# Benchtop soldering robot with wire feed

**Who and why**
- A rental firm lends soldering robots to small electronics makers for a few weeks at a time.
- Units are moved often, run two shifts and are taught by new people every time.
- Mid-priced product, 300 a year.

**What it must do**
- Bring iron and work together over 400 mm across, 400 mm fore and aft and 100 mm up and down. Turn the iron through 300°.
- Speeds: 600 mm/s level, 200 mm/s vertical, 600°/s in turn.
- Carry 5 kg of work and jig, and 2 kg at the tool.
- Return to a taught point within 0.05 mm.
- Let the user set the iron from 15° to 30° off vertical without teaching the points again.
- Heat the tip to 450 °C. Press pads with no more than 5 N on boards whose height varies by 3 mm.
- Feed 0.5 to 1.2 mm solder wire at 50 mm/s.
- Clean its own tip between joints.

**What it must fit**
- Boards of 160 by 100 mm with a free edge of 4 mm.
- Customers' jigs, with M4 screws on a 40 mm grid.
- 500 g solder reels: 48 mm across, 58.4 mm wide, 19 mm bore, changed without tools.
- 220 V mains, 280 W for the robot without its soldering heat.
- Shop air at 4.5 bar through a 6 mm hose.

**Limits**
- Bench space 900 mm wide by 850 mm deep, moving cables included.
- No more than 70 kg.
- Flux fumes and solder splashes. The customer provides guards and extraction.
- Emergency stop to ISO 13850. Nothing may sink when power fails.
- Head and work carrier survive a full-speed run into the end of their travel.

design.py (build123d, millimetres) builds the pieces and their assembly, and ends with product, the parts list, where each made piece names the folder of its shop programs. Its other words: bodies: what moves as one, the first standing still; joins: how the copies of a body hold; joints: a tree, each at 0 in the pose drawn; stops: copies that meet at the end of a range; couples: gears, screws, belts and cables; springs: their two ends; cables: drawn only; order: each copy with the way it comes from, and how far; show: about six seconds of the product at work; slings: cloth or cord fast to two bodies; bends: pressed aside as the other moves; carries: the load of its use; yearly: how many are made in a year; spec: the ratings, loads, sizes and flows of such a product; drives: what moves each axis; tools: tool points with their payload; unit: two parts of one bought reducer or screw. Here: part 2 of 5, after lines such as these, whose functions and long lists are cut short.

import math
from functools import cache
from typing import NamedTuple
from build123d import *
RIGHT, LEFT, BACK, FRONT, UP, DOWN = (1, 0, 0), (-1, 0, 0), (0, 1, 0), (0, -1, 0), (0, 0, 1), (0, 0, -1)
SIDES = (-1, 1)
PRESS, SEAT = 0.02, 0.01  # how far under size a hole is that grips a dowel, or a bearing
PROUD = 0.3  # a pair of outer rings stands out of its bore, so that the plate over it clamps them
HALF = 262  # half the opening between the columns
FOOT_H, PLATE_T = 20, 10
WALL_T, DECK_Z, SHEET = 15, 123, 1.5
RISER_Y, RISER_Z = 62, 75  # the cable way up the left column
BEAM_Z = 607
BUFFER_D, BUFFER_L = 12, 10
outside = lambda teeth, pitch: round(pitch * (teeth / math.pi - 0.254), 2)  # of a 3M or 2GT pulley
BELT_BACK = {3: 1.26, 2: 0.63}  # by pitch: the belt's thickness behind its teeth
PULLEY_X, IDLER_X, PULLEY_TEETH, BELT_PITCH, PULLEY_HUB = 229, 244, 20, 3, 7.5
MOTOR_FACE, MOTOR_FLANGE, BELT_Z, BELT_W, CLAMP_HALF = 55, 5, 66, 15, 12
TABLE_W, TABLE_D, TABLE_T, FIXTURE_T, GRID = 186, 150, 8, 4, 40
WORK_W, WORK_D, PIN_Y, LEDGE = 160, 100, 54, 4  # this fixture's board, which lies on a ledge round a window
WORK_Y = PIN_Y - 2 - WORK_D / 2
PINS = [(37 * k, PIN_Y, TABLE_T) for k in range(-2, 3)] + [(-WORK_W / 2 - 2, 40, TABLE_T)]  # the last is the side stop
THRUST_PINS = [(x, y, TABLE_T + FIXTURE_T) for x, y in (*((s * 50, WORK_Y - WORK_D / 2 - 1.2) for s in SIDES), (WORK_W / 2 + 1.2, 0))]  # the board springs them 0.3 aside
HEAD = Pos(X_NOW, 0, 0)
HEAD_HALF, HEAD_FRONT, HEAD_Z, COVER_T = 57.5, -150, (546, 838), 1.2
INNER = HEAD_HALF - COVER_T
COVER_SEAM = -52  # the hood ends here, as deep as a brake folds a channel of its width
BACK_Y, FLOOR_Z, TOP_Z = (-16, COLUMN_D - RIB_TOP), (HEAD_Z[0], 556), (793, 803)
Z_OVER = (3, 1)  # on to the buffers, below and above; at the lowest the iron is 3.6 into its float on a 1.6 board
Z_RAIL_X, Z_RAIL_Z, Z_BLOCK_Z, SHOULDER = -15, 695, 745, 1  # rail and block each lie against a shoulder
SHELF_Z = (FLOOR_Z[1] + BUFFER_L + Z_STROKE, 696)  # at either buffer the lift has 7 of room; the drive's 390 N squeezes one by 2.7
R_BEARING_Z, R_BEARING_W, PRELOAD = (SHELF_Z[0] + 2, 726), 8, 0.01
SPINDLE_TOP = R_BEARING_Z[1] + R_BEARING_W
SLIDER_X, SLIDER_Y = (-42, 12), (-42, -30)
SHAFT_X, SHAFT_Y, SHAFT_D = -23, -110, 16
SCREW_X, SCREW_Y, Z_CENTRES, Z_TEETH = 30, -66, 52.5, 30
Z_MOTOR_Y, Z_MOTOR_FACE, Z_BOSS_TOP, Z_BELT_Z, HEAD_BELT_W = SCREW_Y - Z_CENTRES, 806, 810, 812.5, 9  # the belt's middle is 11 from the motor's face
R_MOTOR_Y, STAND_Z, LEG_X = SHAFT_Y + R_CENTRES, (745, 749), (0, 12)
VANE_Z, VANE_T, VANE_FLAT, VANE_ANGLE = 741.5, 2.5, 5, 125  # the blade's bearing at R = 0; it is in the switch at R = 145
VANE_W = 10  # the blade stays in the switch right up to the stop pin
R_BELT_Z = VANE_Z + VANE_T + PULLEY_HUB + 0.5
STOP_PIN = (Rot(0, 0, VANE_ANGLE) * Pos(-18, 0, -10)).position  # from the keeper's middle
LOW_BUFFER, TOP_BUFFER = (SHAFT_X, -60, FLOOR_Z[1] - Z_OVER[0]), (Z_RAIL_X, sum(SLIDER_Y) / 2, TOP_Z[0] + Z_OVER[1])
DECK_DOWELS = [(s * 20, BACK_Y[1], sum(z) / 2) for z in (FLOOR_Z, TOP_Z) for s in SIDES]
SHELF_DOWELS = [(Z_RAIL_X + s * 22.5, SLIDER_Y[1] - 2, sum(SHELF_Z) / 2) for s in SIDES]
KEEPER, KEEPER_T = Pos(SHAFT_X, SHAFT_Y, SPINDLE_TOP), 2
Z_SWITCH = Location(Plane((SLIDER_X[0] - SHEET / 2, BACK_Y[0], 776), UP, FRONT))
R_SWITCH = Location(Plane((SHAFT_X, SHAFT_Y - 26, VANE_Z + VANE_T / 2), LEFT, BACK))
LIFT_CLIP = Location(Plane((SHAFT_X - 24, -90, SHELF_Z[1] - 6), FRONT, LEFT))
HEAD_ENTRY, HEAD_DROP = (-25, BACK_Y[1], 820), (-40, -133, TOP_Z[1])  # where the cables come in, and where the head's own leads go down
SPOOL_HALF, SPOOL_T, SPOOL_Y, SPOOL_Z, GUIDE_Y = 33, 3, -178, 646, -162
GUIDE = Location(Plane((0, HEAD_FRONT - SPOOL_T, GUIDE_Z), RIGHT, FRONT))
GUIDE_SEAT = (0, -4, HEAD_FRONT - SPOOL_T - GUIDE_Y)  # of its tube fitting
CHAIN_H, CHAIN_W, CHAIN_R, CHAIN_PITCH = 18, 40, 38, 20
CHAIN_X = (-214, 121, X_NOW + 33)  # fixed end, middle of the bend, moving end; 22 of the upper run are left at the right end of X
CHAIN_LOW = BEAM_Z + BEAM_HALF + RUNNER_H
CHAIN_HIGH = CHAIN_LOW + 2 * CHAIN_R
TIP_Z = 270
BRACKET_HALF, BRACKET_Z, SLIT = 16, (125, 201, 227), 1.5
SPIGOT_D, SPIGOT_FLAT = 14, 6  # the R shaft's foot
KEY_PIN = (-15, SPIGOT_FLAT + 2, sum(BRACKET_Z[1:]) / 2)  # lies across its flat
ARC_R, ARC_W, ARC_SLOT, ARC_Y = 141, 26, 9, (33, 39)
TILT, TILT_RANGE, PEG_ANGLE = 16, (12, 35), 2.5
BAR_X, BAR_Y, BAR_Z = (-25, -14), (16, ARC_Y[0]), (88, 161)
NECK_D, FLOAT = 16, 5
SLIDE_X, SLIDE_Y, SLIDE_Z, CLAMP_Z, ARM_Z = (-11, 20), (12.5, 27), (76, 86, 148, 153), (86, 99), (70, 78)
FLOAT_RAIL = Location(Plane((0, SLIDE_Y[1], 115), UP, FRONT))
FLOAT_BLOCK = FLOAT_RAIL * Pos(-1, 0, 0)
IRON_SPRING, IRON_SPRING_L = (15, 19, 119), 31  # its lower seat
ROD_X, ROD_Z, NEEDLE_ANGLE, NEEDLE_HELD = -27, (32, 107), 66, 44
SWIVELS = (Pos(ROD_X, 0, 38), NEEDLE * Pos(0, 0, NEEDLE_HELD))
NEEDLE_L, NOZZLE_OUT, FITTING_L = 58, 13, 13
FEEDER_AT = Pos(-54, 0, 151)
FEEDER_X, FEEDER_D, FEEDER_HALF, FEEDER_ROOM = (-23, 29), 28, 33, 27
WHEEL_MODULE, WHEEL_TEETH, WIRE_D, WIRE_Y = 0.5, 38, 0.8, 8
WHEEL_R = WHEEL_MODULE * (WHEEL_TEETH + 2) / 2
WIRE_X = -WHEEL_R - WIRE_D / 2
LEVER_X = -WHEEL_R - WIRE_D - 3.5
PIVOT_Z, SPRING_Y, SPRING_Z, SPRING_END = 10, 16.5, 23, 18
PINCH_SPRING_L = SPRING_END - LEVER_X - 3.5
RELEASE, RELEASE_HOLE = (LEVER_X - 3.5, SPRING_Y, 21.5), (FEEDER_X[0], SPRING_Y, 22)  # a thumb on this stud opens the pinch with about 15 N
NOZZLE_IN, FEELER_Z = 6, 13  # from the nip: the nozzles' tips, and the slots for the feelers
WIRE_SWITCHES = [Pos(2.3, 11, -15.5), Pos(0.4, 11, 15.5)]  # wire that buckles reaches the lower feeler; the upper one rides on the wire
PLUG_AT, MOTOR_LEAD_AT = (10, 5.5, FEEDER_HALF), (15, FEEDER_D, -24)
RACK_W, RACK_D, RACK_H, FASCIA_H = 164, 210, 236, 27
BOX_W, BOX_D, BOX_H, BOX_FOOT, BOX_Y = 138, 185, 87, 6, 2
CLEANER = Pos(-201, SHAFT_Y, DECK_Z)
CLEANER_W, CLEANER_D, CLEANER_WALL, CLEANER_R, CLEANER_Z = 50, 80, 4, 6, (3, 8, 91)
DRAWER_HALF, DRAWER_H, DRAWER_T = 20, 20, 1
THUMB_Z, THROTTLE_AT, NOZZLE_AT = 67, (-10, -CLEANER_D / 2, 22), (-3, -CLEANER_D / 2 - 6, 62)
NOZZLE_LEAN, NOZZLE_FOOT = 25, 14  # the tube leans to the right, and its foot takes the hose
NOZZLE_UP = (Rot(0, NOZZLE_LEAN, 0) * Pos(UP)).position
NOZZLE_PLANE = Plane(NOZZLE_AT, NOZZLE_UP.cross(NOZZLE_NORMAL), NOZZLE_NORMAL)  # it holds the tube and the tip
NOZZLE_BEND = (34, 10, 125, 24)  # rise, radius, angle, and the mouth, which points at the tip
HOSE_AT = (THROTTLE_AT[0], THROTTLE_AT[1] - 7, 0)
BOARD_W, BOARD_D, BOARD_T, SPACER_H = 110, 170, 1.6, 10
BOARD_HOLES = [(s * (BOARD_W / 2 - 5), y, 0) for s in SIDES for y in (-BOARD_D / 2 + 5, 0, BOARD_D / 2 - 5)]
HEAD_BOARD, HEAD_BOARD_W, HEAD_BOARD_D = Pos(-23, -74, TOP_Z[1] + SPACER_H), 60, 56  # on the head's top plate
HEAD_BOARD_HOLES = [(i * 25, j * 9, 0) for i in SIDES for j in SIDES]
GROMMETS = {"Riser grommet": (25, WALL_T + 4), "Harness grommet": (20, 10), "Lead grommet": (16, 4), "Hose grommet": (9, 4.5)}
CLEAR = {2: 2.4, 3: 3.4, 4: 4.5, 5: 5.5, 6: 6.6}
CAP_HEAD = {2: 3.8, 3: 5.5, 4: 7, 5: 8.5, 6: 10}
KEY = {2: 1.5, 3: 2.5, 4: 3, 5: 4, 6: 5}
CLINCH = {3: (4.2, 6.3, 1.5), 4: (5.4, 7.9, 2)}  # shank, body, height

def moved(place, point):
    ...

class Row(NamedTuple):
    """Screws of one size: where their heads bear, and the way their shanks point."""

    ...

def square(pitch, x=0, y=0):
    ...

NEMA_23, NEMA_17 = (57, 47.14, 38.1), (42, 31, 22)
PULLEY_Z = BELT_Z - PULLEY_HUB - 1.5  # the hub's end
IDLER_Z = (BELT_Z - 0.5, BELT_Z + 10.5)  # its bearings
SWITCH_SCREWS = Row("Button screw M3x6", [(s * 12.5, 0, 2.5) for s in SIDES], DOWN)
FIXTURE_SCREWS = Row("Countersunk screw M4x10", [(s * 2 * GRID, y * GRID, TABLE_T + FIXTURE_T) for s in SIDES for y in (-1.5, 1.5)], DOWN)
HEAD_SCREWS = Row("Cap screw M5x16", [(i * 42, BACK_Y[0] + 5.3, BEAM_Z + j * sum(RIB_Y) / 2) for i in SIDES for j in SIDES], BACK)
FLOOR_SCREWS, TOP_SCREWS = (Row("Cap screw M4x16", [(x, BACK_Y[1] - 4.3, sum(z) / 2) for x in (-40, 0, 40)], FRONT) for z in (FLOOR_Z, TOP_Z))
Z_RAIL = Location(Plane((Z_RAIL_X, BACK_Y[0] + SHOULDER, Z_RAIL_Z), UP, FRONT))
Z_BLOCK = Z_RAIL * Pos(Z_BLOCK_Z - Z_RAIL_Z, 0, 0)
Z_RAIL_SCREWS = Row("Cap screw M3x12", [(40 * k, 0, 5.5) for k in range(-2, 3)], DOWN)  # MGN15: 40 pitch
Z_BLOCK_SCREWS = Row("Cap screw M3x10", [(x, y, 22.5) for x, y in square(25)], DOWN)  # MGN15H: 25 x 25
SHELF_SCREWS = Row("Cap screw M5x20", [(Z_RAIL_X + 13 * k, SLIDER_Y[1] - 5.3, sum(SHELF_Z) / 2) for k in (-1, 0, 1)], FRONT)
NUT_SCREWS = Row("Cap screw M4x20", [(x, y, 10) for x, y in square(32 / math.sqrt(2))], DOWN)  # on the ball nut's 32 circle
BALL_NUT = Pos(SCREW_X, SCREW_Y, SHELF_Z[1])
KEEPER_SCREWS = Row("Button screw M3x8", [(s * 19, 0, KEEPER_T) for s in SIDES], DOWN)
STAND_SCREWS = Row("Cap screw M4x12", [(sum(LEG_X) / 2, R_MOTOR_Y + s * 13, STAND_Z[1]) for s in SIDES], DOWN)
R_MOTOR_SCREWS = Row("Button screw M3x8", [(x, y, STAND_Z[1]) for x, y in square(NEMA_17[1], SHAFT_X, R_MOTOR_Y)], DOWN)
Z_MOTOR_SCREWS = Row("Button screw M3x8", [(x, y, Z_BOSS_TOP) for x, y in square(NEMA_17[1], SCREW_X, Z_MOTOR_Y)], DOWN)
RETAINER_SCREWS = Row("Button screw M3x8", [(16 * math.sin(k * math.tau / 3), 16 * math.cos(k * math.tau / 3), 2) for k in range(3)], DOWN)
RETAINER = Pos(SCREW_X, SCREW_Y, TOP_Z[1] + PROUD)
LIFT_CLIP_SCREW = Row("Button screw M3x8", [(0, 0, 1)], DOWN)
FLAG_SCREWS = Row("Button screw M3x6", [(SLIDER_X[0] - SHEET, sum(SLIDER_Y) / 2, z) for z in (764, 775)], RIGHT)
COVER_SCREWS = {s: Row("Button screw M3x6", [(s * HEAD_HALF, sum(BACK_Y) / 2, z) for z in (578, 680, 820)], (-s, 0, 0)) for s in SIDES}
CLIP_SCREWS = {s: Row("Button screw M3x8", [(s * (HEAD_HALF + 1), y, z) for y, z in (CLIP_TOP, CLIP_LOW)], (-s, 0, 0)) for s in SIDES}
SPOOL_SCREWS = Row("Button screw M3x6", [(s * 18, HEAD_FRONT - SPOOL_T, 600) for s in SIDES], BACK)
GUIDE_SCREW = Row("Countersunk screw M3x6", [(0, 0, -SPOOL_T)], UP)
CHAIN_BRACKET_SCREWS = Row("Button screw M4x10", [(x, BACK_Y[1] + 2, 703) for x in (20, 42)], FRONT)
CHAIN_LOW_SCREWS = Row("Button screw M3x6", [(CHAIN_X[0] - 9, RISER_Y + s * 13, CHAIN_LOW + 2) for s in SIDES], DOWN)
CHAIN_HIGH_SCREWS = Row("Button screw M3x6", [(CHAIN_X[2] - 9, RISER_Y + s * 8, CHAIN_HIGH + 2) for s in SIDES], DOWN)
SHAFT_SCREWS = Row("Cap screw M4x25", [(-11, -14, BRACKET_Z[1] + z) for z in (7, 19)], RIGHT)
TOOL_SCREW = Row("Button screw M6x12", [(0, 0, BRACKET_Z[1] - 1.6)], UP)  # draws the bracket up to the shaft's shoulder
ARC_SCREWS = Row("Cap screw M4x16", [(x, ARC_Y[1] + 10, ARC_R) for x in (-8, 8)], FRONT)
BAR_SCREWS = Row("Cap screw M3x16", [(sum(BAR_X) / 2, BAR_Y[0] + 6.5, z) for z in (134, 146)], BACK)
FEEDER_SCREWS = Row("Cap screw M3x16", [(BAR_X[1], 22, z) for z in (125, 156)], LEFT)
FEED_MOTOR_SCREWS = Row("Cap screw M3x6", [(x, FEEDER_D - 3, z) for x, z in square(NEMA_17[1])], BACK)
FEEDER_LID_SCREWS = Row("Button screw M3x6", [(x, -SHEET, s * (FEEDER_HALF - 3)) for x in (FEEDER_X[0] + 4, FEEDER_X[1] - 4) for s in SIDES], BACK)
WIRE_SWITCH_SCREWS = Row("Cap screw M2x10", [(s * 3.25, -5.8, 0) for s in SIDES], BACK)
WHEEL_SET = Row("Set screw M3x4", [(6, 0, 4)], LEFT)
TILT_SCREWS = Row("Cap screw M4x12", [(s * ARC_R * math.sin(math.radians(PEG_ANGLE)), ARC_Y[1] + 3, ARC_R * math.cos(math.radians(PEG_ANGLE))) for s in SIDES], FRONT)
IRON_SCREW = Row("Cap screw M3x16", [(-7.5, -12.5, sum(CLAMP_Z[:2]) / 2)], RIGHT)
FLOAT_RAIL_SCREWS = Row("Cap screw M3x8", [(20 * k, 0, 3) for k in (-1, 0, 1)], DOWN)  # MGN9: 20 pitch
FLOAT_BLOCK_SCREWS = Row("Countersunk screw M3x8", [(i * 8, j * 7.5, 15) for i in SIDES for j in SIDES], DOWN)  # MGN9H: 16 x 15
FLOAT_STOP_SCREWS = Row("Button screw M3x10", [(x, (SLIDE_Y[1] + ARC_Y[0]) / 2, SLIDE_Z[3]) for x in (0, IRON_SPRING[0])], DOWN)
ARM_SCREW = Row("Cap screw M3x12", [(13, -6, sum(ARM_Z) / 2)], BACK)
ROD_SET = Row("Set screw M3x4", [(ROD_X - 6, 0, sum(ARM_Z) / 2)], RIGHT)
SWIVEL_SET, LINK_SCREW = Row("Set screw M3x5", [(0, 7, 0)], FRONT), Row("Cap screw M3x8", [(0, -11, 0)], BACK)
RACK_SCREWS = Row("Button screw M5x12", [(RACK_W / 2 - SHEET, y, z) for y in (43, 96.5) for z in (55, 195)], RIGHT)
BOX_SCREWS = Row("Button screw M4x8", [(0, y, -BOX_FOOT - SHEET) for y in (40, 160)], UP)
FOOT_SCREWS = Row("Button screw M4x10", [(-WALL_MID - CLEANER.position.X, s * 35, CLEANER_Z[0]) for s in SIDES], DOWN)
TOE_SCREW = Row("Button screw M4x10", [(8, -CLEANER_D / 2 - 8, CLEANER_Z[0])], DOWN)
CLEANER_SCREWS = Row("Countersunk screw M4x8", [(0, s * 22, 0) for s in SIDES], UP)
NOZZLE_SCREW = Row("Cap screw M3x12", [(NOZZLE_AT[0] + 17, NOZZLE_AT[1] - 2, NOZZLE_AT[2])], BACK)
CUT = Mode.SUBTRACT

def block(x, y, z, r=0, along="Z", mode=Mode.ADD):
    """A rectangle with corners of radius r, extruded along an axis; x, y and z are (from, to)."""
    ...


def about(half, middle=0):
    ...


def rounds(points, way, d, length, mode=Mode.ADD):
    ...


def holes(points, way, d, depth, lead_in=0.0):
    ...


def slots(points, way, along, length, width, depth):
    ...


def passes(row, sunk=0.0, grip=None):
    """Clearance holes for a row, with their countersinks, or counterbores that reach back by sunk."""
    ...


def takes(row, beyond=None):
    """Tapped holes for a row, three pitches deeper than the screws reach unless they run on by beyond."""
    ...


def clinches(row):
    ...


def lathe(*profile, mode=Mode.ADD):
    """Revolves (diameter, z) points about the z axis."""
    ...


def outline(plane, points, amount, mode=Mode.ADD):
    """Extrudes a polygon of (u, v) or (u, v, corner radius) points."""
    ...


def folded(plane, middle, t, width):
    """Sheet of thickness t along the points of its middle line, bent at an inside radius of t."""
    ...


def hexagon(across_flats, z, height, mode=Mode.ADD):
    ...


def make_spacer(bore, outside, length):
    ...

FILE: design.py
def make_fixture():
    """Three sprung pins hold the board against the rear pins and the side stop."""
    z = (TABLE_T, TABLE_T + FIXTURE_T)
    with BuildPart() as fixture:
        block(about(TABLE_W / 2), about(TABLE_D / 2), z, 3)
        block(about(WORK_W / 2 - LEDGE), about(WORK_D / 2 - LEDGE, WORK_Y), z, mode=CUT)  # room for the parts under the board
        holes([(i * (WORK_W / 2 - LEDGE), WORK_Y + j * (WORK_D / 2 - LEDGE), TABLE_T) for i in SIDES for j in SIDES], UP, 2, FIXTURE_T)  # reliefs, so that the ledge is no wider at the corners
        holes(PINS, UP, 4 - PRESS, FIXTURE_T)
        holes(THRUST_PINS, DOWN, 6, FIXTURE_T)
        passes(FIXTURE_SCREWS)
    return fixture.part


# ---- Head


def make_head_plate():
    with BuildPart() as plate:
        block(about(INNER), BACK_Y, (HEAD_Z[0], HEAD_Z[1] - COVER_T - 0.3))
        holes([HEAD_ENTRY], FRONT, GROMMETS["Harness grommet"][0], 10, 0.5)
        slots([(0, BACK_Y[1], BEAM_Z - 1)], FRONT, UP, 16, 7.5, 10)  # the key's way to the belt clamp's screws
        block((Z_RAIL_X - 7.5, Z_RAIL_X + 8), about(SHOULDER, BACK_Y[0]), about(97.5, Z_RAIL_Z), 2.5, "Y", CUT)  # the rail's seat
        holes(DECK_DOWELS, FRONT, 4 - PRESS, 10)
        for row in (HEAD_SCREWS, FLOOR_SCREWS, TOP_SCREWS):
            passes(row, 6)
        for row in (Z_RAIL_SCREWS.at(Z_RAIL), SWITCH_SCREWS.at(Z_SWITCH), CHAIN_BRACKET_SCREWS):
            takes(row, 8)
        for row in COVER_SCREWS.values():
            takes(row)
    return plate.part


def head_deck(z):
    """The outline that the floor and the top plate share, with its dowel holes and the screws of the cable clips."""
    front = HEAD_FRONT + COVER_T + 0.3
    outline(Plane.XY.offset(z[0]), [(-INNER, BACK_Y[0]), (-INNER, front, 4), (INNER, front, 4), (INNER, BACK_Y[0])], z[1] - z[0])
    holes([(x, BACK_Y[0], height) for x, _, height in DECK_DOWELS], FRONT, 4.03, 12, 0.4)
    for row in CLIP_SCREWS.values():
        takes(row)


def make_head_floor():
    with BuildPart() as floor:
        head_deck(FLOOR_Z)
        holes([(SHAFT_X, SHAFT_Y, FLOOR_Z[1])], DOWN, SHAFT_D + 2, 10, 0.4)  # the shaft runs clear
        holes([(SCREW_X, SCREW_Y, FLOOR_Z[1])], DOWN, 19 - SEAT, 6, 0.4)  # 626 seat
        holes([(SCREW_X, SCREW_Y, FLOOR_Z[1])], DOWN, 15, 10)
        holes([LOW_BUFFER], DOWN, 4, 10)
        holes([LOW_BUFFER], UP, BUFFER_D + 3, Z_OVER[0])
        takes(FLOOR_SCREWS)
    return floor.part


def make_top_plate():
    with BuildPart() as plate:
        head_deck(TOP_Z)
        block((SCREW_X - 26, INNER), (HEAD_FRONT + COVER_T + 0.3, Z_MOTOR_Y + 27.5), (TOP_Z[1], Z_BOSS_TOP), 4)  # lifts the motor's face to its belt
        rounds([(SCREW_X, SCREW_Y, TOP_Z[0])], DOWN, 30, 7)
        holes([(SCREW_X, SCREW_Y, TOP_Z[1])], DOWN, 22, 14 - PROUD, 0.4)  # seat of the 708 pair
        holes([(SCREW_X, SCREW_Y, TOP_Z[1])], DOWN, 18, 17)
        block(about(22, SCREW_X), about(23.5, Z_MOTOR_Y), (TOP_Z[0], Z_MOTOR_FACE), 4.5, mode=CUT)
        slots([(SCREW_X, Z_MOTOR_Y, Z_BOSS_TOP)], DOWN, BACK, NEMA_17[2] + 3.2, NEMA_17[2] + 0.2, 5)
        slots(Z_MOTOR_SCREWS.seats, DOWN, BACK, CLEAR[3] + 3, CLEAR[3], 5)  # sliding the motor tightens the belt
        holes([TOP_BUFFER], UP, 4, 10)
        holes([TOP_BUFFER], DOWN, BUFFER_D + 3, Z_OVER[1])
        holes([HEAD_DROP], DOWN, GROMMETS["Harness grommet"][0], 10, 0.5)
        holes([moved(HEAD_BOARD, p) for p in HEAD_BOARD_HOLES], DOWN, 3, SPACER_H + 10)
        takes(TOP_SCREWS)
        takes(RETAINER_SCREWS.at(RETAINER))
    return plate.part


def make_retainer():
    with BuildPart() as ring:
        lathe((18, 0), (41, 0), (41, 2), (18, 2))
        passes(RETAINER_SCREWS)
    return ring.part


def make_z_spacer():
    return make_spacer(8.1, 12, 3)


def make_z_slider():
    with BuildPart() as slider:
        block(SLIDER_X, SLIDER_Y, (SHELF_Z[0], TOP_Z[0] - BUFFER_L), 3, "Y")
        block((Z_RAIL_X - 16, Z_RAIL_X + 16.5), about(SHOULDER, SLIDER_Y[1]), about(33, Z_BLOCK_Z), 3, "Y", CUT)  # the block's seat
        holes([(x, SLIDER_Y[1], z) for x, _, z in SHELF_DOWELS], FRONT, 4 - PRESS, 12)
        passes(Z_BLOCK_SCREWS.at(Z_BLOCK), 5)
        passes(SHELF_SCREWS, 6)
        takes(FLAG_SCREWS)
    return slider.part


def make_z_shelf():
    """Carries the ball nut, the R shaft's two bearings in one bore, and on a leg the R motor"""
    x0, x1, x2, y0, y1, y2 = SHAFT_X - 24, SHAFT_X + 24, SCREW_X + 19, SLIDER_Y[0], SCREW_Y - 22, SHAFT_Y - 31
    top, back, leg = SPINDLE_TOP - PROUD, SHAFT_Y + 18.5, R_MOTOR_Y + 21  # the keeper bears on the ring, not on the shelf
    front = [(x0, y2, 3), (x1, y2, 3), (x1, y1, 10)]
    with BuildPart() as shelf:
        outline(Plane.XY.offset(SHELF_Z[0]), [*front, (x2, y1, 5), (x2, y0, 5), (x0, y0, 3)], SHELF_Z[1] - SHELF_Z[0])
        outline(Plane.XY.offset(SHELF_Z[1]), [*front, (LEG_X[1], y1), (LEG_X[1], leg), (LEG_X[0], leg), (LEG_X[0], back, 5.5), (x0, back, 3)], top - SHELF_Z[1])
        block(LEG_X, (R_MOTOR_Y - 18, leg), (top, STAND_Z[0]))
        block(about(18, SHAFT_X), (y2, R_SWITCH.position.Y), (top, R_SWITCH.position.Z + 5))  # the home switch's ear
        holes([BALL_NUT.position], DOWN, 24.6, 30, 0.4)  # the nut finds its place on the screw before it is tightened
        holes([(SHAFT_X, SHAFT_Y, top)], DOWN, 24, top - SHELF_Z[0])
        holes([(SHAFT_X, SHAFT_Y, top)], DOWN, 28, top - R_BEARING_Z[0], 0.4)  # H6, for both 7001
        holes([moved(KEEPER, STOP_PIN)], UP, 4 - PRESS, 10)
        holes([(x, y0, z) for x, _, z in SHELF_DOWELS], FRONT, 4.03, 12, 0.4)
        for row in (SHELF_SCREWS, STAND_SCREWS, NUT_SCREWS.at(BALL_NUT), KEEPER_SCREWS.at(KEEPER), LIFT_CLIP_SCREW.at(LIFT_CLIP), SWITCH_SCREWS.at(R_SWITCH)):
            takes(row)
    return shelf.part


def make_z_flag():
    with BuildPart() as flag:
        block((SLIDER_X[0] - SHEET, SLIDER_X[0]), (SLIDER_Y[0], BACK_Y[0] - 6), (759, 780), 1, "X")
        passes(FLAG_SCREWS)
    return flag.part


def make_motor_stand():
    """The R motor hangs under it; sliding it on the shelf's leg tightens the belt"""
    with BuildPart() as stand:
        block((SHAFT_X - 21, LEG_X[1]), about(21, R_MOTOR_Y), STAND_Z, 3)
        holes([(SHAFT_X, R_MOTOR_Y, STAND_Z[0])], UP, NEMA_17[2] + 0.05, 4, 0.4)
        slots(STAND_SCREWS.seats, DOWN, BACK, CLEAR[4] + 2, CLEAR[4], 4)
        passes(R_MOTOR_SCREWS)
    return stand.part


R_NUT_Z = R_BELT_Z + HEAD_BELT_W + 0.5
SHAFT_Z = (TIP_Z + BRACKET_Z[1] + 0.5, TIP_Z + BRACKET_Z[2], R_BEARING_Z[0], R_NUT_Z - 2, R_NUT_Z + 7.5)  # foot, the tool's shoulder, the bearing's, thread from and to


def make_r_shaft():
    foot, collar, shoulder, _, top = SHAFT_Z
    d, spigot = SHAFT_D - 0.01, SPIGOT_D - 0.01  # h6
    with BuildPart() as shaft:
        lathe((0, foot), (spigot - 1.6, foot), (spigot, foot + 0.8), (spigot, collar), (d, collar), (d, shoulder), (12, shoulder), (12, top - 0.8), (10.4, top), (0, top))
        block(about(7), (SPIGOT_FLAT, 8), (foot, collar - 5), mode=CUT)  # clocks the tool
        block(about(6), (VANE_FLAT, 7), (VANE_Z - 1, top), mode=CUT)  # clocks the vane and the pulley
        takes(TOOL_SCREW.at(Pos(0, 0, TIP_Z)))
    return shaft.part


def make_bearing_keeper():
    """Clamps both outer rings and their sleeve down on the bore's lip"""
    with BuildPart() as keeper:
        block(about(23.5), (-20, 18), (0, KEEPER_T), 6)
        holes([(0, 0, 0)], UP, 24, KEEPER_T)
        holes([STOP_PIN], UP, 4.5, 20)
        passes(KEEPER_SCREWS)
    return keeper.part


def make_r_spacer():
    return make_spacer(12.1, 15.5, VANE_Z - SPINDLE_TOP)


def make_inner_sleeve():
    """Shorter than the outer one, so that the lock nut preloads the bearings, which stand back to back"""
    return make_spacer(12.1, 16, R_BEARING_Z[1] - R_BEARING_Z[0] - R_BEARING_W - PRELOAD)


def make_outer_sleeve():
    return make_spacer(24, 27.9, R_BEARING_Z[1] - R_BEARING_Z[0] - R_BEARING_W)


def make_r_vane():
    """Home flag, which also meets the stop pin"""
    with BuildPart() as vane:
        rounds([(0, 0, 0)], UP, 20, VANE_T)
        with BuildSketch() as blade:
            with Locations(Rot(0, 0, VANE_ANGLE) * Pos(10, 0)):
                RectangleRounded(20, VANE_W, 1)
        extrude(blade.sketch, VANE_T)
        holes([(0, 0, 0)], UP, 12.3, VANE_T)
        block(about(4), (VANE_FLAT + 0.2, 7), (0, VANE_T))
    return vane.part


def make_head_cover():
    t, (z0, z1) = COVER_T, HEAD_Z
    x, y, clear = HEAD_HALF - t / 2, HEAD_FRONT + t / 2, 2 * t + 0.6
    with BuildPart() as cover:
        folded(Plane.XY.offset(z0), [(-x, COVER_SEAM), (-x, y), (x, y), (x, COVER_SEAM)], t, z1 - z0 - clear)
        folded(Plane.YZ.offset(clear - HEAD_HALF), [(y, z1 - 10), (y, z1 - t / 2), (BACK_Y[1], z1 - t / 2)], t, 2 * (HEAD_HALF - clear))
        block(about(INNER - 0.5), (HEAD_FRONT + clear, BACK_Y[1]), (z1 - t, z1))
        for s in SIDES:
            block((s * INNER, s * HEAD_HALF), (HEAD_FRONT + clear, COVER_SEAM), (z1 - 10, z1))
            passes(CLIP_SCREWS[s])
        clinches(SPOOL_SCREWS)
    return cover.part


def make_cover_strip():
    """Closes the head's side behind the hood; drawn as the left one."""
    with BuildPart() as strip:
        block((-HEAD_HALF, -INNER), (COVER_SEAM + 0.4, BACK_Y[1]), HEAD_Z)
        passes(COVER_SCREWS[-1])
    return strip.part


def make_chain_bracket():
    y, z = BACK_Y[1] + 1, CHAIN_HIGH - 1
    with BuildPart() as bracket:
        folded(Plane.YZ.offset(12), [(y, 695), (y, z), (RISER_Y + CHAIN_W / 2, z)], 2, 38)
        passes(CHAIN_BRACKET_SCREWS)
        clinches(CHAIN_HIGH_SCREWS.at(HEAD.inverse()))
    return bracket.part


def make_spool_bracket():
    x, y, reach, web = SPOOL_HALF - SPOOL_T / 2, HEAD_FRONT - SPOOL_T / 2, SPOOL_Y - 9, 612
    with BuildPart() as bracket:
        folded(Plane.XY.offset(HEAD_Z[0]), [(-x, reach), (-x, y), (x, y), (x, reach)], SPOOL_T, web - HEAD_Z[0])
        for s in SIDES:
            arm = [(reach, web), (HEAD_FRONT - 2 * SPOOL_T - 1, web), (SPOOL_Y + 9, SPOOL_Z + 9, 4), (reach, SPOOL_Z + 9, 4)]
            outline(Plane.YZ.offset(s * x - SPOOL_T / 2), arm, SPOOL_T)
        slots([(-SPOOL_HALF, SPOOL_Y, SPOOL_Z + 10)], RIGHT, UP, 26, 6.3, 2 * SPOOL_HALF)  # the axle drops in, and the wire pulls it down
        passes(GUIDE_SCREW.at(GUIDE))
        passes(SPOOL_SCREWS)
    return bracket.part


AXLE_GROOVE, REEL_HALF, REEL_BORE = SPOOL_HALF + 0.4, SPOOL_HALF - SPOOL_T - 0.8, 19


def make_spool_axle():
    half = [(6, AXLE_GROOVE), (5, AXLE_GROOVE), (5, AXLE_GROOVE + 0.75), (6, AXLE_GROOVE + 0.75), (6, 39.5), (5, 40), (0, 40)]  # grooves for DIN 6799 5
    with BuildPart() as axle:
        lathe(*[(d, -z) for d, z in half[::-1]], *half)
    return axle.part


def make_reel_hub():
    """Turns on the axle; with axle and clips it pushes through the bore of a new reel"""
    return make_spacer(6.2, REEL_BORE - 0.2, 2 * REEL_HALF)


def make_wire_guide():
    """The wire enters its cross hole, and the feed tube's fitting screws into its flat."""
    x, y, z = GUIDE_SEAT
    with BuildPart() as guide:
        lathe((0, 0), (9, 0), (10, 0.5), (10, 15), (8, 16), (0, 16))
        block(about(5), (-5, y), (z - 4.5, 16), mode=CUT)
        holes([GUIDE_SEAT], BACK, 5, 6)
        holes([(x, 5, z)], FRONT, 2, 5)
        takes(GUIDE_SCREW)
    return guide.part


# ---- Tool


def make_offset_bracket(slit=True):
    low, mid, top = BRACKET_Z
    y0, y1 = ARC_Y[1], ARC_Y[1] + 10
    with BuildPart() as bracket:
        outline(Plane.YZ.offset(-BRACKET_HALF), [(-20, top), (-20, mid), (y0, mid, 10), (y0, low), (y1, low), (y1, top, 12)], 2 * BRACKET_HALF)
        holes([(0, 0, top)], DOWN, SPIGOT_D, top - mid, 0.3)
        holes([(-BRACKET_HALF, *KEY_PIN[1:])], RIGHT, 4 - PRESS, 2 * BRACKET_HALF)
        takes(SHAFT_SCREWS, 3)
        passes(SHAFT_SCREWS, 6, 11)
        passes(ARC_SCREWS)
        if slit:
            block(about(SLIT / 2), (-20, 0), (mid, top), mode=CUT)
    return bracket.part


def make_arc_plate():
    """Its slot is an arc about the tip, so the tip stays on the R axis at every tilt."""
    start, end = TILT_RANGE[0] - PEG_ANGLE, TILT_RANGE[1] + PEG_ANGLE
    with BuildPart() as plate:
        with BuildSketch(Plane.XZ.offset(-ARC_Y[1])) as sketch:
            SlotArc(Edge.make_circle(ARC_R, start_angle=90 - end, end_angle=105), ARC_W)
            SlotArc(Edge.make_circle(ARC_R, start_angle=90 - end, end_angle=90 - start), ARC_SLOT, mode=CUT)
        extrude(amount=ARC_Y[1] - ARC_Y[0], dir=FRONT)
        block((BAR_X[0] - 40, BAR_X[0]), ARC_Y, (0, 2 * ARC_R), mode=CUT)
        takes(ARC_SCREWS)
        takes(BAR_SCREWS)
    return plate.part


def make_tilt_plate():
    with BuildPart() as plate:
        block(about(11), (ARC_Y[1], ARC_Y[1] + 3), about(9, ARC_R), 3, "Y")
        passes(TILT_SCREWS)
    return plate.part


def make_iron_slide():
    """Carries the rail of the iron's float; the iron rests on its foot."""
    z0, z1, z2, _ = SLIDE_Z
    with BuildPart() as slide:
        block(SLIDE_X, (SLIDE_Y[1], ARC_Y[0]), (z0, z2))
        block(SLIDE_X, SLIDE_Y, (z0, z1))
        block((SLIDE_X[0], -4.5), (SLIDE_Y[1] - SHOULDER, SLIDE_Y[1]), (z1 + 9, z2 - 13))  # the rail's shoulder
        rounds(TILT_SCREWS.along(3.5), FRONT, ARC_SLOT - 0.1, ARC_Y[1] - ARC_Y[0] - 0.5)  # pegs in the arc slot
        takes(TILT_SCREWS, 3)
        takes(FLOAT_RAIL_SCREWS.at(FLOAT_RAIL), 1)
        takes(FLOAT_STOP_SCREWS)
    return slide.part


def make_float_stop():
    """Ends the iron's float, and seats its spring"""
    with BuildPart() as stop:
        block(SLIDE_X, (SLIDE_Y[0], ARC_Y[0]), SLIDE_Z[2:], 1)
        holes([IRON_SPRING], UP, 5, IRON_SPRING_L)
        passes(FLOAT_STOP_SCREWS)
    return stop.part

def make_iron_clamp(slit=True):
    """A slit collar on a plate for the ball slide; the rib beside the block holds the spring."""
    z0, z1, z2 = *CLAMP_Z, SLIDE_Z[2] - FLOAT
    face, seat, rib = SLIDE_Y[1] - 15, SLIDE_Y[1] - 10, SLIDE_Y[1] - 2
    with BuildPart() as clamp:
        outline(Plane.XY.offset(z0), [(-11, face), (-11, -17, 2), (11, -17, 2), (11, face)], z1 - z0)
        block(SLIDE_X, (face, seat), (z0, z2))
        block((10, SLIDE_X[1]), (seat, rib), (z0, z2))
        holes([(0, 0, z0)], UP, NECK_D, z1 - z0, 0.4)
        holes([IRON_SPRING], UP, 5, IRON_SPRING_L)
        passes(FLOAT_BLOCK_SCREWS.at(FLOAT_BLOCK))
        takes(IRON_SCREW, 3)
        passes(IRON_SCREW, 4, 7.5)
        if slit:
            block(about(SLIT / 2), (-17, 0), (z0, z1), mode=CUT)
    return clamp.part


def make_iron_spring():
    return make_spacer(3.8, 4.6, IRON_SPRING_L)


def make_needle_arm(slit=True):
    with BuildPart() as arm:
        with BuildSketch(Plane.XY.offset(ARM_Z[0])) as sketch:
            Circle(11)
            with Locations(((ROD_X + 11) / 2, 0)):
                RectangleRounded(23 - ROD_X, 12, 1)
            fillet([v for v in sketch.vertices() if abs(v.X) < 11 and 5 < abs(v.Y) < 7], 3.5)
        extrude(amount=ARM_Z[1] - ARM_Z[0])
        holes([(0, 0, ARM_Z[1])], DOWN, NECK_D, 8, 0.4)
        holes([(ROD_X, 0, ARM_Z[1])], DOWN, 4.03, 8)
        takes(ROD_SET, 2)
        takes(ARM_SCREW)
        passes(ARM_SCREW, grip=6)
        if slit:
            block((0, 17), about(SLIT / 2), ARM_Z, mode=CUT)
    return arm.part


def make_needle_rod():
    with BuildPart() as rod:
        lathe((0, ROD_Z[0]), (3.2, ROD_Z[0]), (4, ROD_Z[0] + 0.4), (4, ROD_Z[1] - 0.4), (3.2, ROD_Z[1]), (0, ROD_Z[1]))
    return rod.part


def make_swivel():
    with BuildPart() as swivel:
        block(about(4), (-9, 7), about(5), 1)
        holes([(0, 0, -5)], UP, 4.03, 10)
        takes(LINK_SCREW, 10)
    return swivel.part


def make_needle_link():
    a, b = (moved(p, LINK_SCREW.seats[0]) for p in SWIVELS)
    with BuildPart() as link:
        with BuildSketch(Plane((a + b) / 2, b - a, BACK)):
            SlotCenterToCenter((b - a).length, 8)
        extrude(amount=2)
        holes([a, b], BACK, CLEAR[3], 2)
    return link.part


# ---- Wire feeder


def make_feeder_bar():
    with BuildPart() as bar:
        block(BAR_X, BAR_Y, BAR_Z)
        passes(BAR_SCREWS, 7)
        passes(FEEDER_SCREWS)
        holes([(BAR_X[0], 22, BAR_Z[0] + 6)], RIGHT, 4.5, 11)  # leads the feed tube
    return bar.part


def make_feeder_body():
    with BuildPart() as body:
        block(FEEDER_X, (0, FEEDER_D), about(FEEDER_HALF), 1, "Y")
        block((FEEDER_X[0] + 2.5, FEEDER_X[1] - 8), (0, 11), about(FEEDER_ROOM), 3.5, "Y", CUT)
        block((FEEDER_X[0] + 2.5, -7.5), (11, 22), (-8, FEEDER_ROOM), 3.5, "Y", CUT)  # the lever's room
        holes([(0, FEEDER_D, 0)], FRONT, NEMA_17[2] + 0.05, 17, 0.4)
        passes(FEED_MOTOR_SCREWS, 14)
        holes([(LEVER_X, FEEDER_D, PIVOT_Z)], FRONT, 3 - PRESS, 6)
        holes([(FEEDER_X[1], SPRING_Y, SPRING_Z)], LEFT, 5, 39)
        holes([(FEEDER_X[1], SPRING_Y, SPRING_Z)], LEFT, 6, 15)
        for s in SIDES:
            holes([(WIRE_X, WIRE_Y, s * FEEDER_HALF)], (0, 0, -s), 5, 6)
        holes([RELEASE_HOLE], RIGHT, 9.5, 6)
        holes([PLUG_AT], DOWN, 8, 6)
        holes([MOTOR_LEAD_AT], FRONT, 4.5, 17)
        for row in (FEEDER_LID_SCREWS, FEEDER_SCREWS.at(FEEDER_AT.inverse()), *(WIRE_SWITCH_SCREWS.at(p) for p in WIRE_SWITCHES)):
            takes(row)
    return body.part


def make_feeder_lid():
    with BuildPart() as lid:
        block(FEEDER_X, (-SHEET, 0), about(FEEDER_HALF), 1, "Y")
        passes(FEEDER_LID_SCREWS)
    return lid.part


WHEEL_HUB, WHEEL_L = 9, 15


def make_feed_wheel():
    pitch_r, flank = WHEEL_MODULE * WHEEL_TEETH / 2, math.radians(20)
    involute = lambda a: math.tan(a) - a
    half_tooth = lambda r: math.pi / (2 * WHEEL_TEETH) + involute(flank) - involute(math.acos(min(1, pitch_r * math.cos(flank) / r)))
    radii = (pitch_r - 1.25 * WHEEL_MODULE, pitch_r, WHEEL_R)
    tooth = [(r, -half_tooth(r)) for r in radii] + [(r, half_tooth(r)) for r in radii[::-1]]
    with BuildPart() as wheel:
        rounds([(0, 0, 0)], UP, 12, WHEEL_HUB)
        outline(Plane.XY.offset(WHEEL_HUB), [(r * math.cos(a + k * math.tau / WHEEL_TEETH), r * math.sin(a + k * math.tau / WHEEL_TEETH)) for k in range(WHEEL_TEETH) for r, a in tooth], WHEEL_L - WHEEL_HUB)
        fillet([e for e in wheel.edges().filter_by(GeomType.CIRCLE) if e.arc_center.Z > 1], 0.8)
        holes([(0, 0, 0)], UP, 5.02, WHEEL_L)
        takes(WHEEL_SET, 1)
    return wheel.part


def make_pinch_lever():
    with BuildPart() as lever:
        block(about(3.5, LEVER_X), (11.5, 21.8), (-4, SPRING_Z + 2.8), 0.5, "Y")
        holes([(LEVER_X, 11.5, 0)], BACK, 3 - PRESS, 11)
        holes([(LEVER_X, 11.5, PIVOT_Z)], BACK, 3.03, 11)
        holes([RELEASE], RIGHT, 3, 5.5)
    return lever.part


def make_roller_collar():
    return make_spacer(3.1, 4.2, 6)


def make_roller_washer():
    return make_spacer(3.1, 4.2, 2)


def make_pinch_spring():
    return make_spacer(3.3, 4.7, PINCH_SPRING_L)


def make_feed_nozzle():
    """Leads wire up to 1.6 from its tube fitting to the nip; a switch's feeler reaches in by the slot."""
    tip, out = NOZZLE_IN - FEEDER_HALF, NOZZLE_OUT
    with BuildPart() as nozzle:
        lathe((2.8, tip), (3.4, tip), (4.4, tip + 1), (4.4, -6), (5.03, -5.5), (5.03, 0), (7, 0), (7, out), (5, out), (5, out - 6), (4.2, out - 6), (2, out - 6.66), (2, tip + 0.24))
        slots([(-1.3, 0, FEELER_Z - FEEDER_HALF)], RIGHT, UP, 9, 2.2, 4)
    return nozzle.part


# ---- Rack


def make_rack_side():
    x, lip = RACK_W / 2 - SHEET / 2, RACK_W / 2 - 9
    with BuildPart() as side:
        folded(Plane.XY, [(lip, SHEET / 2), (x, SHEET / 2), (x, RACK_D - SHEET / 2), (lip, RACK_D - SHEET / 2)], SHEET, RACK_H)
        passes(RACK_SCREWS)
        holes([(p[0], RACK_D - p[1], p[2]) for p in RACK_SCREWS.seats], RIGHT, 8, SHEET)  # on the far side, the driver's way to those screws
    return side.part


def tray():
    """A shelf whose top face is z = 0, with two flanges for the spot welds."""
    x = RACK_W / 2 - 1.5 * SHEET
    folded(Plane.XZ.offset(3.5 - RACK_D), [(-x, -16), (-x, -SHEET / 2), (x, -SHEET / 2), (x, -16)], SHEET, RACK_D - 7)


def make_rack_shelf():
    with BuildPart() as shelf:
        tray()
        passes(BOX_SCREWS.at(Pos(0, BOX_Y, BOX_FOOT)))
    return shelf.part


def make_rack_top():
    half = RACK_W / 2 - 9.4
    with BuildPart() as top:
        tray()
        folded(Plane.YZ.offset(-half), [(SHEET / 2, -FASCIA_H), (SHEET / 2, -SHEET / 2), (10, -SHEET / 2)], SHEET, 2 * half)
    return top.part


# ---- Tip cleaner


def make_cleaner_foot():
    with BuildPart() as foot:
        block((-HALF - CLEANER.position.X + 1, CLEANER_W / 2 + 22), (-CLEANER_D / 2 - 16, CLEANER_D / 2 + 4), (0, CLEANER_Z[0]), 3)
        holes([HOSE_AT], UP, GROMMETS["Hose grommet"][0], CLEANER_Z[0])
        for row in (FOOT_SCREWS, TOE_SCREW, CLEANER_SCREWS):
            passes(row)
    return foot.part


def make_cleaner_floor():
    with BuildPart() as floor:
        block(about(CLEANER_W / 2), about(CLEANER_D / 2), CLEANER_Z[:2], CLEANER_R)
        takes(CLEANER_SCREWS)
    return floor.part


def make_cleaner_box():
    with BuildPart() as box:
        block(about(CLEANER_W / 2), about(CLEANER_D / 2), CLEANER_Z[1:], CLEANER_R)
        block(about(CLEANER_W / 2 - CLEANER_WALL), about(CLEANER_D / 2 - CLEANER_WALL), CLEANER_Z[1:], CLEANER_R - CLEANER_WALL, mode=CUT)
        block(about(DRAWER_HALF + 0.5), (CLEANER_D / 2 - CLEANER_R, CLEANER_D / 2), about(DRAWER_H + 4, CLEANER_Z[1]), 3.5, "Y", CUT)  # the drawer's way
        holes([(-CLEANER_W / 2, 0, THUMB_Z)], RIGHT, CLEAR[4], CLEANER_WALL)
        holes([THROTTLE_AT], BACK, 4, CLEANER_WALL)
        takes(NOZZLE_SCREW)
    return box.part


def make_cleaner_drawer():
    """Catches the dross, and pulls out to the rear by its lip"""
    t = DRAWER_T
    x, floor, top = DRAWER_HALF - t / 2, CLEANER_Z[1] + t / 2, CLEANER_Z[1] + DRAWER_H
    front, rear, clear = CLEANER_WALL + t / 2 - CLEANER_D / 2, CLEANER_D / 2 - t / 2, 2 * t + 0.5
    with BuildPart() as drawer:
        folded(Plane.XZ.offset(clear - CLEANER_D / 2), [(-x, top), (-x, floor), (x, floor), (x, top)], t, CLEANER_D - CLEANER_WALL - 2 * clear)
        folded(Plane.YZ.offset(clear - DRAWER_HALF), [(front, top), (front, floor), (rear, floor), (rear, top + 2), (rear + 10, top + 2)], t, 2 * (DRAWER_HALF - clear))
    return drawer.part


def make_cleaner_lid():
    """The tip dips through its window, which is open to the front so that it lifts off past the nozzle."""
    x, z = CLEANER_WALL + SHEET / 2 - CLEANER_W / 2, CLEANER_Z[2] + SHEET / 2
    with BuildPart() as lid:
        folded(Plane.XZ.offset(-15), [(x, THUMB_Z - 8), (x, z), (0, z)], SHEET, 30)
        block((x + 1.5 * SHEET + 0.5, CLEANER_W / 2), about(CLEANER_D / 2), about(SHEET / 2, z), 3)
        block((-12, 20), (-CLEANER_D, 15), about(SHEET, z), 6, mode=CUT)
        holes([(-CLEANER_W / 2, 0, THUMB_Z)], RIGHT, CLINCH[4][0], CLEANER_WALL + SHEET)
    return lid.part


def in_nozzle(across, up):
    return NOZZLE_PLANE.from_local_coords((across, up))


def make_nozzle_block():
    x, y, z = NOZZLE_AT
    with BuildPart() as holder:
        block((x - 8, x + 23), about(6, y), about(6, z), 2, "Y")
        holes([in_nozzle(0, -NOZZLE_FOOT)], NOZZLE_UP, 4.03, 2 * NOZZLE_FOOT)
        passes(NOZZLE_SCREW, 4)
    return holder.part


def make_air_nozzle():
    """A 4 mm tube: the hose slips over its foot, and its mouth blows down onto the tip."""
    rise, radius, angle, mouth = NOZZLE_BEND
    with BuildPart() as nozzle:
        with BuildLine(NOZZLE_PLANE) as path:
            Line((0, -NOZZLE_FOOT), (0, rise))
            JernArc((0, rise), (0, 1), radius, -angle)
        with BuildLine() as whole:
            add(path.line)
            end = path.line.edges().filter_by(GeomType.CIRCLE)[0]
            Line(end @ 1, end @ 1 + (end % 1) * mouth)
        with BuildSketch(Plane(in_nozzle(0, -NOZZLE_FOOT), z_dir=NOZZLE_UP)):
            Circle(2)
            Circle(1.5, mode=CUT)
        sweep(path=whole.wire())
    return nozzle.part


def make_board(width, depth, places):
    with BuildPart() as board:
        block(about(width / 2), about(depth / 2), (0, BOARD_T))
        holes(places, UP, 3.2, BOARD_T)
    return board.part


def make_motion_board():
    return make_board(BOARD_W, BOARD_D, BOARD_HOLES)


def make_head_board():
    """The chain's three leads plug into its rear edge, and the head's five into its front edge"""
    return make_board(HEAD_BOARD_W, HEAD_BOARD_D, HEAD_BOARD_HOLES)


# ---- Bought parts, to their catalogue sizes


@cache
def make_screw(name):
    row, kind = Row(name, [], DOWN), name.split()[0]
    d, length = row.d, row.length
    shank = [(0, -length), (0.78 * d, -length), (d, 0.11 * d - length)]
    head = {
        "Cap": [(d, 0), (CAP_HEAD[d], 0), (CAP_HEAD[d], 0.9 * d), (CAP_HEAD[d] - 0.2 * d, d), (0, d)],
        "Button": [(d, 0), (1.9 * d, 0), (1.9 * d, 0.08 * d), (1.5 * d, 0.36 * d), (0.9 * d, 0.55 * d), (0, 0.55 * d)],
        "Countersunk": [(d, -0.62 * d), (2.24 * d, 0), (0, 0)],
        "Set": [(d, 0), (0, 0)],
    }[kind]
    with BuildPart() as screw:
        lathe(*shank, *head)
        hexagon(KEY[d] * {"Cap": 1, "Set": 0.6}.get(kind, 0.8), head[-1][1], -0.45 * d, CUT)
    return screw.part


def make_clinch_nut(d):
    shank, body, height = CLINCH[d]
    with BuildPart() as nut:
        lathe((d, -0.9), (shank, -0.9), (shank, 0), (body, 0), (body, height), (d, height))
    return nut.part


def make_nut(d, across_flats, height):
    with BuildPart() as nut:
        hexagon(across_flats, 0, height)
        holes([(0, 0, 0)], UP, d, height)
    return nut.part


def make_dowel(d, length):
    with BuildPart() as pin:
        lathe((0, 0), (0.8 * d, 0), (d, 0.1 * d), (d, length - 0.1 * d), (0.8 * d, length), (0, length))
    return pin.part


def make_e_clip():
    with BuildPart() as clip:
        lathe((5, 0), (11, 0), (11, 0.7), (5, 0.7))
        block((1.4, 6), about(2.05), (0, 0.7), mode=CUT)
    return clip.part


BEARINGS = {"626": (6, 10.6, 19, 6), "683": (3, 4.3, 7, 3), "685": (5, 6.9, 11, 5), "7001": (12, 17.2, 28, 8), "708": (8, 12.5, 22, 7)}  # bore, inner ring, outside, width


def make_ring(size, outer):
    bore, ring, outside, width = BEARINGS[size]
    return make_spacer(ring + 0.1, outside, width) if outer else make_spacer(bore, ring, width)


def make_foot():
    with BuildPart() as foot:
        lathe((0, -FOOT_H), (32, -FOOT_H), (40, -2), (40, 0), (8, 0), (8, 9), (0, 9))
    return foot.part


def make_buffer():
    with BuildPart() as buffer:
        lathe((0, -6), (4, -6), (4, 0), (BUFFER_D, 0), (BUFFER_D, BUFFER_L - 1), (BUFFER_D - 2, BUFFER_L), (0, BUFFER_L))
    return buffer.part


def motor_holes(frame):
    return Row(f"Cap screw M{4 if frame == NEMA_23 else 3}x6", [(x, y, 0) for x, y in square(frame[1])], DOWN)


def make_stepper(frame, length, shaft, brake=0):
    """Its face is z = 0; the laminations lie between two end bells."""
    half = frame[0] / 2
    octagon = lambda c: [(half, c - half), (half, half - c), (half - c, half), (c - half, half), (-half, half - c), (-half, c - half), (c - half, -half), (half - c, -half)]
    with BuildPart() as motor:
        for z, height, cut in ((-9, 9, 3.5), (9 - length, length - 18, 7), (-length, 9, 3.5)):
            outline(Plane.XY.offset(z), octagon(cut), height)
        rounds([(0, 0, 0)], UP, frame[2], 1.6)
        if brake:
            rounds([(0, 0, -length)], DOWN, 40, brake)
        holes([(0, 0, 2)], DOWN, shaft + 0.1, 22.1)
        if frame == NEMA_17:
            takes(motor_holes(frame), 0.01)
        else:  # bolted through its flange, from the hollow corners behind it
            holes(motor_holes(frame).seats, DOWN, 5, MOTOR_FLANGE)
            for x, y in square(frame[0]):
                block(about(9.8, x), about(9.8, y), (-length, -MOTOR_FLANGE), 4, mode=CUT)
    return motor.part


def make_rotor(shaft):
    with BuildPart() as rotor:
        lathe((0, -20), (shaft, -20), (shaft, 23.5), (shaft - 1, 24), (0, 24))
        block((shaft / 2 - 0.5, shaft), about(shaft), (2.5, 24), mode=CUT)
    return rotor.part


def make_rail(width, height, length, pitch, count):
    points = [(pitch * (k - (count - 1) / 2), 0, height) for k in range(count)]
    with BuildPart() as rail:
        block(about(length / 2), about(width / 2), (0, height))
        for s in SIDES:
            block(about(length / 2), (s * (width / 2 - 0.8), s * width), (height - 3.2, height - 1.6), mode=CUT)
        holes(points, DOWN, 3.5, height)
        holes(points, DOWN, 6, min(4.5, height - 3))
    return rail.part


def make_block(rail_w, rail_h, width, length, top, row):
    with BuildPart() as runner:
        block(about(length / 2 - 5), about(width / 2), (top - rail_h - 2, top))
        block(about(length / 2), about(width / 2 - 0.5), (top - rail_h - 2, top - 0.5))  # end caps with wipers
        block(about(length), about(rail_w / 2 + 0.02), (0, rail_h + 0.02), mode=CUT)
        for s in SIDES:
            block(about(length / 2), (s * (rail_w / 2 - 0.7), s * (rail_w / 2 + 1)), (rail_h - 3.18, rail_h - 1.62))
        takes(row, 0.7)
    return runner.part


def toothed(teeth, pitch, width, flanged=True):
    """The rim of a timing pulley, above its hub."""
    d, z = outside(teeth, pitch), PULLEY_HUB + flanged
    rounds([(0, 0, z)], UP, d, width + 1)
    r = d / 2 - 0.1 * pitch
    holes([(r * math.cos(k * math.tau / teeth), r * math.sin(k * math.tau / teeth), z) for k in range(teeth)], UP, 0.6 * pitch, width + 1)
    if flanged:
        rounds([(0, 0, z - 1), (0, 0, z + width + 1)], UP, round(d + 4), 1)


def make_pulley(teeth, pitch, width, bore, set_screw, flanged=True):
    hub = max(16, 2 * bore)
    with BuildPart() as pulley:
        toothed(teeth, pitch, width, flanged)
        rounds([(0, 0, 0)], UP, hub, PULLEY_HUB)
        holes([(0, 0, 0)], UP, bore + 0.02, 40)
        holes([(hub / 2, 0, set_screw.seats[0][2])], LEFT, set_screw.d, hub / 2)
    return pulley.part


def make_idler():
    with BuildPart() as idler:
        toothed(PULLEY_TEETH, BELT_PITCH, BELT_W)
        holes([(0, 0, 0)], UP, 9.5, 40)
        holes([(0, 0, IDLER_Z[0] + 5 - PULLEY_Z)], DOWN, 11 - SEAT, 10)
        holes([(0, 0, IDLER_Z[1] - PULLEY_Z)], UP, 11 - SEAT, 10)
    return idler.part


def make_belt(teeth, pitch, centres, width):
    """Drawn as a closed band without teeth, from the first wheel along x; the long belts are cut to length and end in their clamps"""
    lean = math.asin((outside(teeth[0], pitch) - outside(teeth[1], pitch)) / 2 / centres)
    with BuildPart() as belt:
        for back, mode in ((BELT_BACK[pitch], Mode.ADD), (0, CUT)):
            r0, r1 = (outside(count, pitch) / 2 + back for count in teeth)
            touch = lambda x, r, s: (x + r * math.sin(lean), s * r * math.cos(lean))
            with BuildSketch() as loop:
                with BuildLine():
                    ThreePointArc(touch(0, r0, 1), (-r0, 0), touch(0, r0, -1))
                    ThreePointArc(touch(centres, r1, -1), (centres + r1, 0), touch(centres, r1, 1))
                    for s in SIDES:
                        Line(touch(0, r0, s), touch(centres, r1, s))
                make_face()
            extrude(loop.sketch, width, dir=UP, mode=mode)
    return belt.part


def make_photo_switch():
    with BuildPart() as switch:
        block(about(16), about(4), (0, 2.5), 3)
        block(about(4), about(5.5), (0, 12))
        block(about(4), about(2.5), (4, 12), mode=CUT)
        passes(SWITCH_SCREWS)
    return switch.part


HUB_UP = Pos(0, 0, HEAD_BELT_W + PULLEY_HUB + 1.5) * Rot(180, 0, 0)  # a pulley turned over, from its belt's lower edge
SCREW_Z = (FLOOR_Z[1] - 6, FLOOR_Z[1] + 1, TOP_Z[1] + PROUD - 14, Z_BELT_Z - 2, Z_BELT_Z + 17.5)  # its ends and steps


def make_ball_screw():
    z0, z1, z2, z3, z4 = SCREW_Z
    with BuildPart() as screw:
        lathe((0, z0), (6, z0), (6, z1), (12, z1), (12, z2), (8, z2), (8, z3), (6, z3), (6, z4), (0, z4))
        block((2.5, 4), about(4), (z3 + 1, z4), mode=CUT)
    return screw.part


def make_ball_nut():
    with BuildPart() as nut:
        lathe((12.05, -30), (24, -30), (24, 0), (40, 0), (40, 10), (12.05, 10))
        for s in SIDES:
            block((s * 15, s * 21), about(20), (0, 10), mode=CUT)
        passes(NUT_SCREWS)
    return nut.part


def make_cable_chain():
    fixed, bend, moving = CHAIN_X
    y, mid = RISER_Y, CHAIN_LOW + CHAIN_H / 2 + CHAIN_R
    run = lambda end, z: [Pos(x, y, z) for x in range(bend - CHAIN_PITCH // 2, int(end) + 12, -CHAIN_PITCH)]
    links = run(fixed, mid - CHAIN_R) + [p * Rot(180, 0, 0) for p in run(moving, mid + CHAIN_R)]
    links += [Pos(bend, y, mid) * Rot(0, -15 - 30 * k, 0) * Pos(0, 0, -CHAIN_R) for k in range(6)]
    with BuildPart() as chain:
        for wall, width, mode in ((0, CHAIN_W, Mode.ADD), (2, CHAIN_W - 8, CUT)):
            with BuildSketch(Plane.XZ.offset(-y - width / 2)):
                with Locations((bend - 200, mid)):
                    SlotCenterToCenter(400, 2 * CHAIN_R + CHAIN_H - 2 * wall)
                    SlotCenterToCenter(400, 2 * CHAIN_R - CHAIN_H + 2 * wall, mode=CUT)
            extrude(amount=width, mode=mode)
        for end, z, high in ((fixed, CHAIN_LOW, (0, mid)), (moving, CHAIN_HIGH, (mid, 2 * mid))):
            block((-400, end), about(CHAIN_W, y), high, mode=CUT)
            block((end - 16, end), about(CHAIN_W / 2, y), (z, z + 2))
        with Locations(*links):
            Box(CHAIN_PITCH / 2, CHAIN_W - 8, CHAIN_H + 2, mode=CUT)  # between the cross bars
        with Locations(*[p * Pos(0, 0, CHAIN_H / 2) for p in links]):
            Box(2.5, CHAIN_W, 12, mode=CUT)  # where the side plates close as the chain bends
        passes(CHAIN_LOW_SCREWS)
        passes(CHAIN_HIGH_SCREWS)
    return chain.part


def make_cable_clip():
    with BuildPart() as clip:
        block((-4, 10), about(4), (0, 1))
        rounds([(10, -4, 3.6)], BACK, 7.4, 8)
        block((0, 20), about(5), (-2, 0), mode=CUT)
        holes([(10, -4, 3.6)], BACK, 5.2, 8)
        holes([(0, 0, 0)], UP, CLEAR[3], 1)
    return clip.part


def make_grommet(name):
    """Pushes into its hole up to the flange, 0.2 tight."""
    hole, length = GROMMETS[name]
    return make_turned((hole - 3, -length), (hole - 0.6, -length), (hole + 0.2, 0.8 - length), (hole + 0.2, 0), (hole + 3, 0), (hole + 3, 1.5), (hole - 3, 1.5))


def make_reel():
    with BuildPart() as reel:
        lathe((REEL_BORE, -REEL_HALF), (48, -REEL_HALF), (48, 3 - REEL_HALF), (22, 3 - REEL_HALF), (22, REEL_HALF - 3), (48, REEL_HALF - 3), (48, REEL_HALF), (REEL_BORE, REEL_HALF))
    return reel.part


def make_solder_coil():
    return make_spacer(22, 45, 2 * REEL_HALF - 6)


def make_turned(*profile):
    with BuildPart() as part:
        lathe(*profile)
    return part.part


def make_iron_tip():
    return make_turned((0, 0), (1.2, 0), (5, 7), (7, 9), (7, 16), (0, 16))


def make_iron_heater():
    return make_turned((0, 16), (6, 16), (6, 57), (0, 57))


def make_iron_neck():
    """The sleeve nut and the neck that the clamps grip, above the heater's thin barrel."""
    return make_turned((0, 57), (13, 57), (15.5, 59), (15.5, 68), (14, 69), (NECK_D, 70), (NECK_D, CLAMP_Z[1]), (0, CLAMP_Z[1]))


def make_iron_grip():
    return make_turned((0, CLAMP_Z[1]), (23, CLAMP_Z[1]), (23, 104), (19, 108), (19, 150), (17, 153), (0, 153))


def make_iron_plug():
    return make_turned((0, 153), (15, 153), (15, 168), (13.5, 168), (13.5, 184), (14.5, 184), (14.5, 189), (10, 194), (0, 194))


def make_iron_boot():
    return make_turned((0, 194), (9, 194), (6, 212), (0, 212))


def make_needle():
    return make_turned((1, 5), (1.5, 5), (1.5, 22), (4, 30), (4, NEEDLE_L - 7), (7, NEEDLE_L - 6), (7, NEEDLE_L), (5, NEEDLE_L), (5, NEEDLE_L - 4.2), (2, NEEDLE_L - 4.2), (1, NEEDLE_L - 7))


def make_tube_fitting():
    """Push-in, for 3 mm tube: its collet bites harder the more the tube is pulled."""
    return make_turned((2, -4), (5, -4), (5, 0), (7, 0), (7, 10), (5, 10), (5, 11.5), (6.5, 11.5), (6.5, FITTING_L), (3, FITTING_L), (3, 3), (2, 3))


def make_release_stud():
    return make_turned((0, -4), (3, -4), (3, 0), (7, 0), (7, 7.5), (6, 8), (0, 8))


def make_thrust_pin():
    """GN 715: a thin sleeve 7 long, over size for a reamed hole of 6, and a sprung pin with a round head."""
    return make_turned((0, -7), (5.4, -7), (6.07, -6.5), (6.07, 0), (3, 0), (3, 2.8), (2.4, 3.6), (1.2, 4), (0, 4))


def make_feeder_plug():
    return make_turned((0, -6), (8, -6), (8, 0), (15, 0), (15, 13), (13, 13), (13, 26), (14, 26), (14, 31), (8, 35), (6, 41), (0, 41))


def make_wire_switch():
    with BuildPart() as switch:
        block(about(6.4), (-5.8, 0), about(3.25))
        passes(WIRE_SWITCH_SCREWS)
    return switch.part


def make_switch_leaf():
    """The switch's feeler, drawn free: the wire holds the upper one in."""
    with BuildPart() as leaf:
        outline(Plane.XZ.offset(2.1), [(-6.4, 3.2), (-6.4, 2.2), (-11.7, -3), (-10.4, -4.3), (-10.5, -4.35), (-11.85, -3), (-6.5, 2.25), (-6.5, 3.2)], 1.8)
    return leaf.part


def make_thumb_screw():
    return make_turned((0, -8), (4, -8), (4, 0), (7, 0), (7, 1), (5, 1), (5, 15), (9, 15), (9, 21), (0, 21))


def make_throttle():
    with BuildPart() as valve:
        lathe((0, -4), (4, -4), (4, 0), (12, 0), (12, 12), (16, 12), (16, 16), (0, 16))
        rounds([(0, -12, 7)], BACK, 9, 24)
    return valve.part


BEZEL = 12


def make_box_case():
    with BuildPart() as case:
        block(about(BOX_W / 2), (BEZEL, BOX_D), (0, BOX_H), 4, "Y")
        rounds([(s * 52, y, 0) for s in SIDES for _, y, _ in BOX_SCREWS.seats] + [(0, y, 0) for _, y, _ in BOX_SCREWS.seats], DOWN, 14, BOX_FOOT)
        for s in SIDES:
            slots([(s * BOX_W / 2, 90 + 8 * k, BOX_H / 2) for k in range(9)], (-s, 0, 0), UP, 40, 3, 1.5)
        takes(BOX_SCREWS)
    return case.part


STATION_DISPLAY, FEED_DISPLAY = ((-17, 22), (57, 73)), ((-40, 14), (47, 70))
POWER_SWITCH, DIAL = Pos(-43, 0, 14), Pos(43, 0, 58)
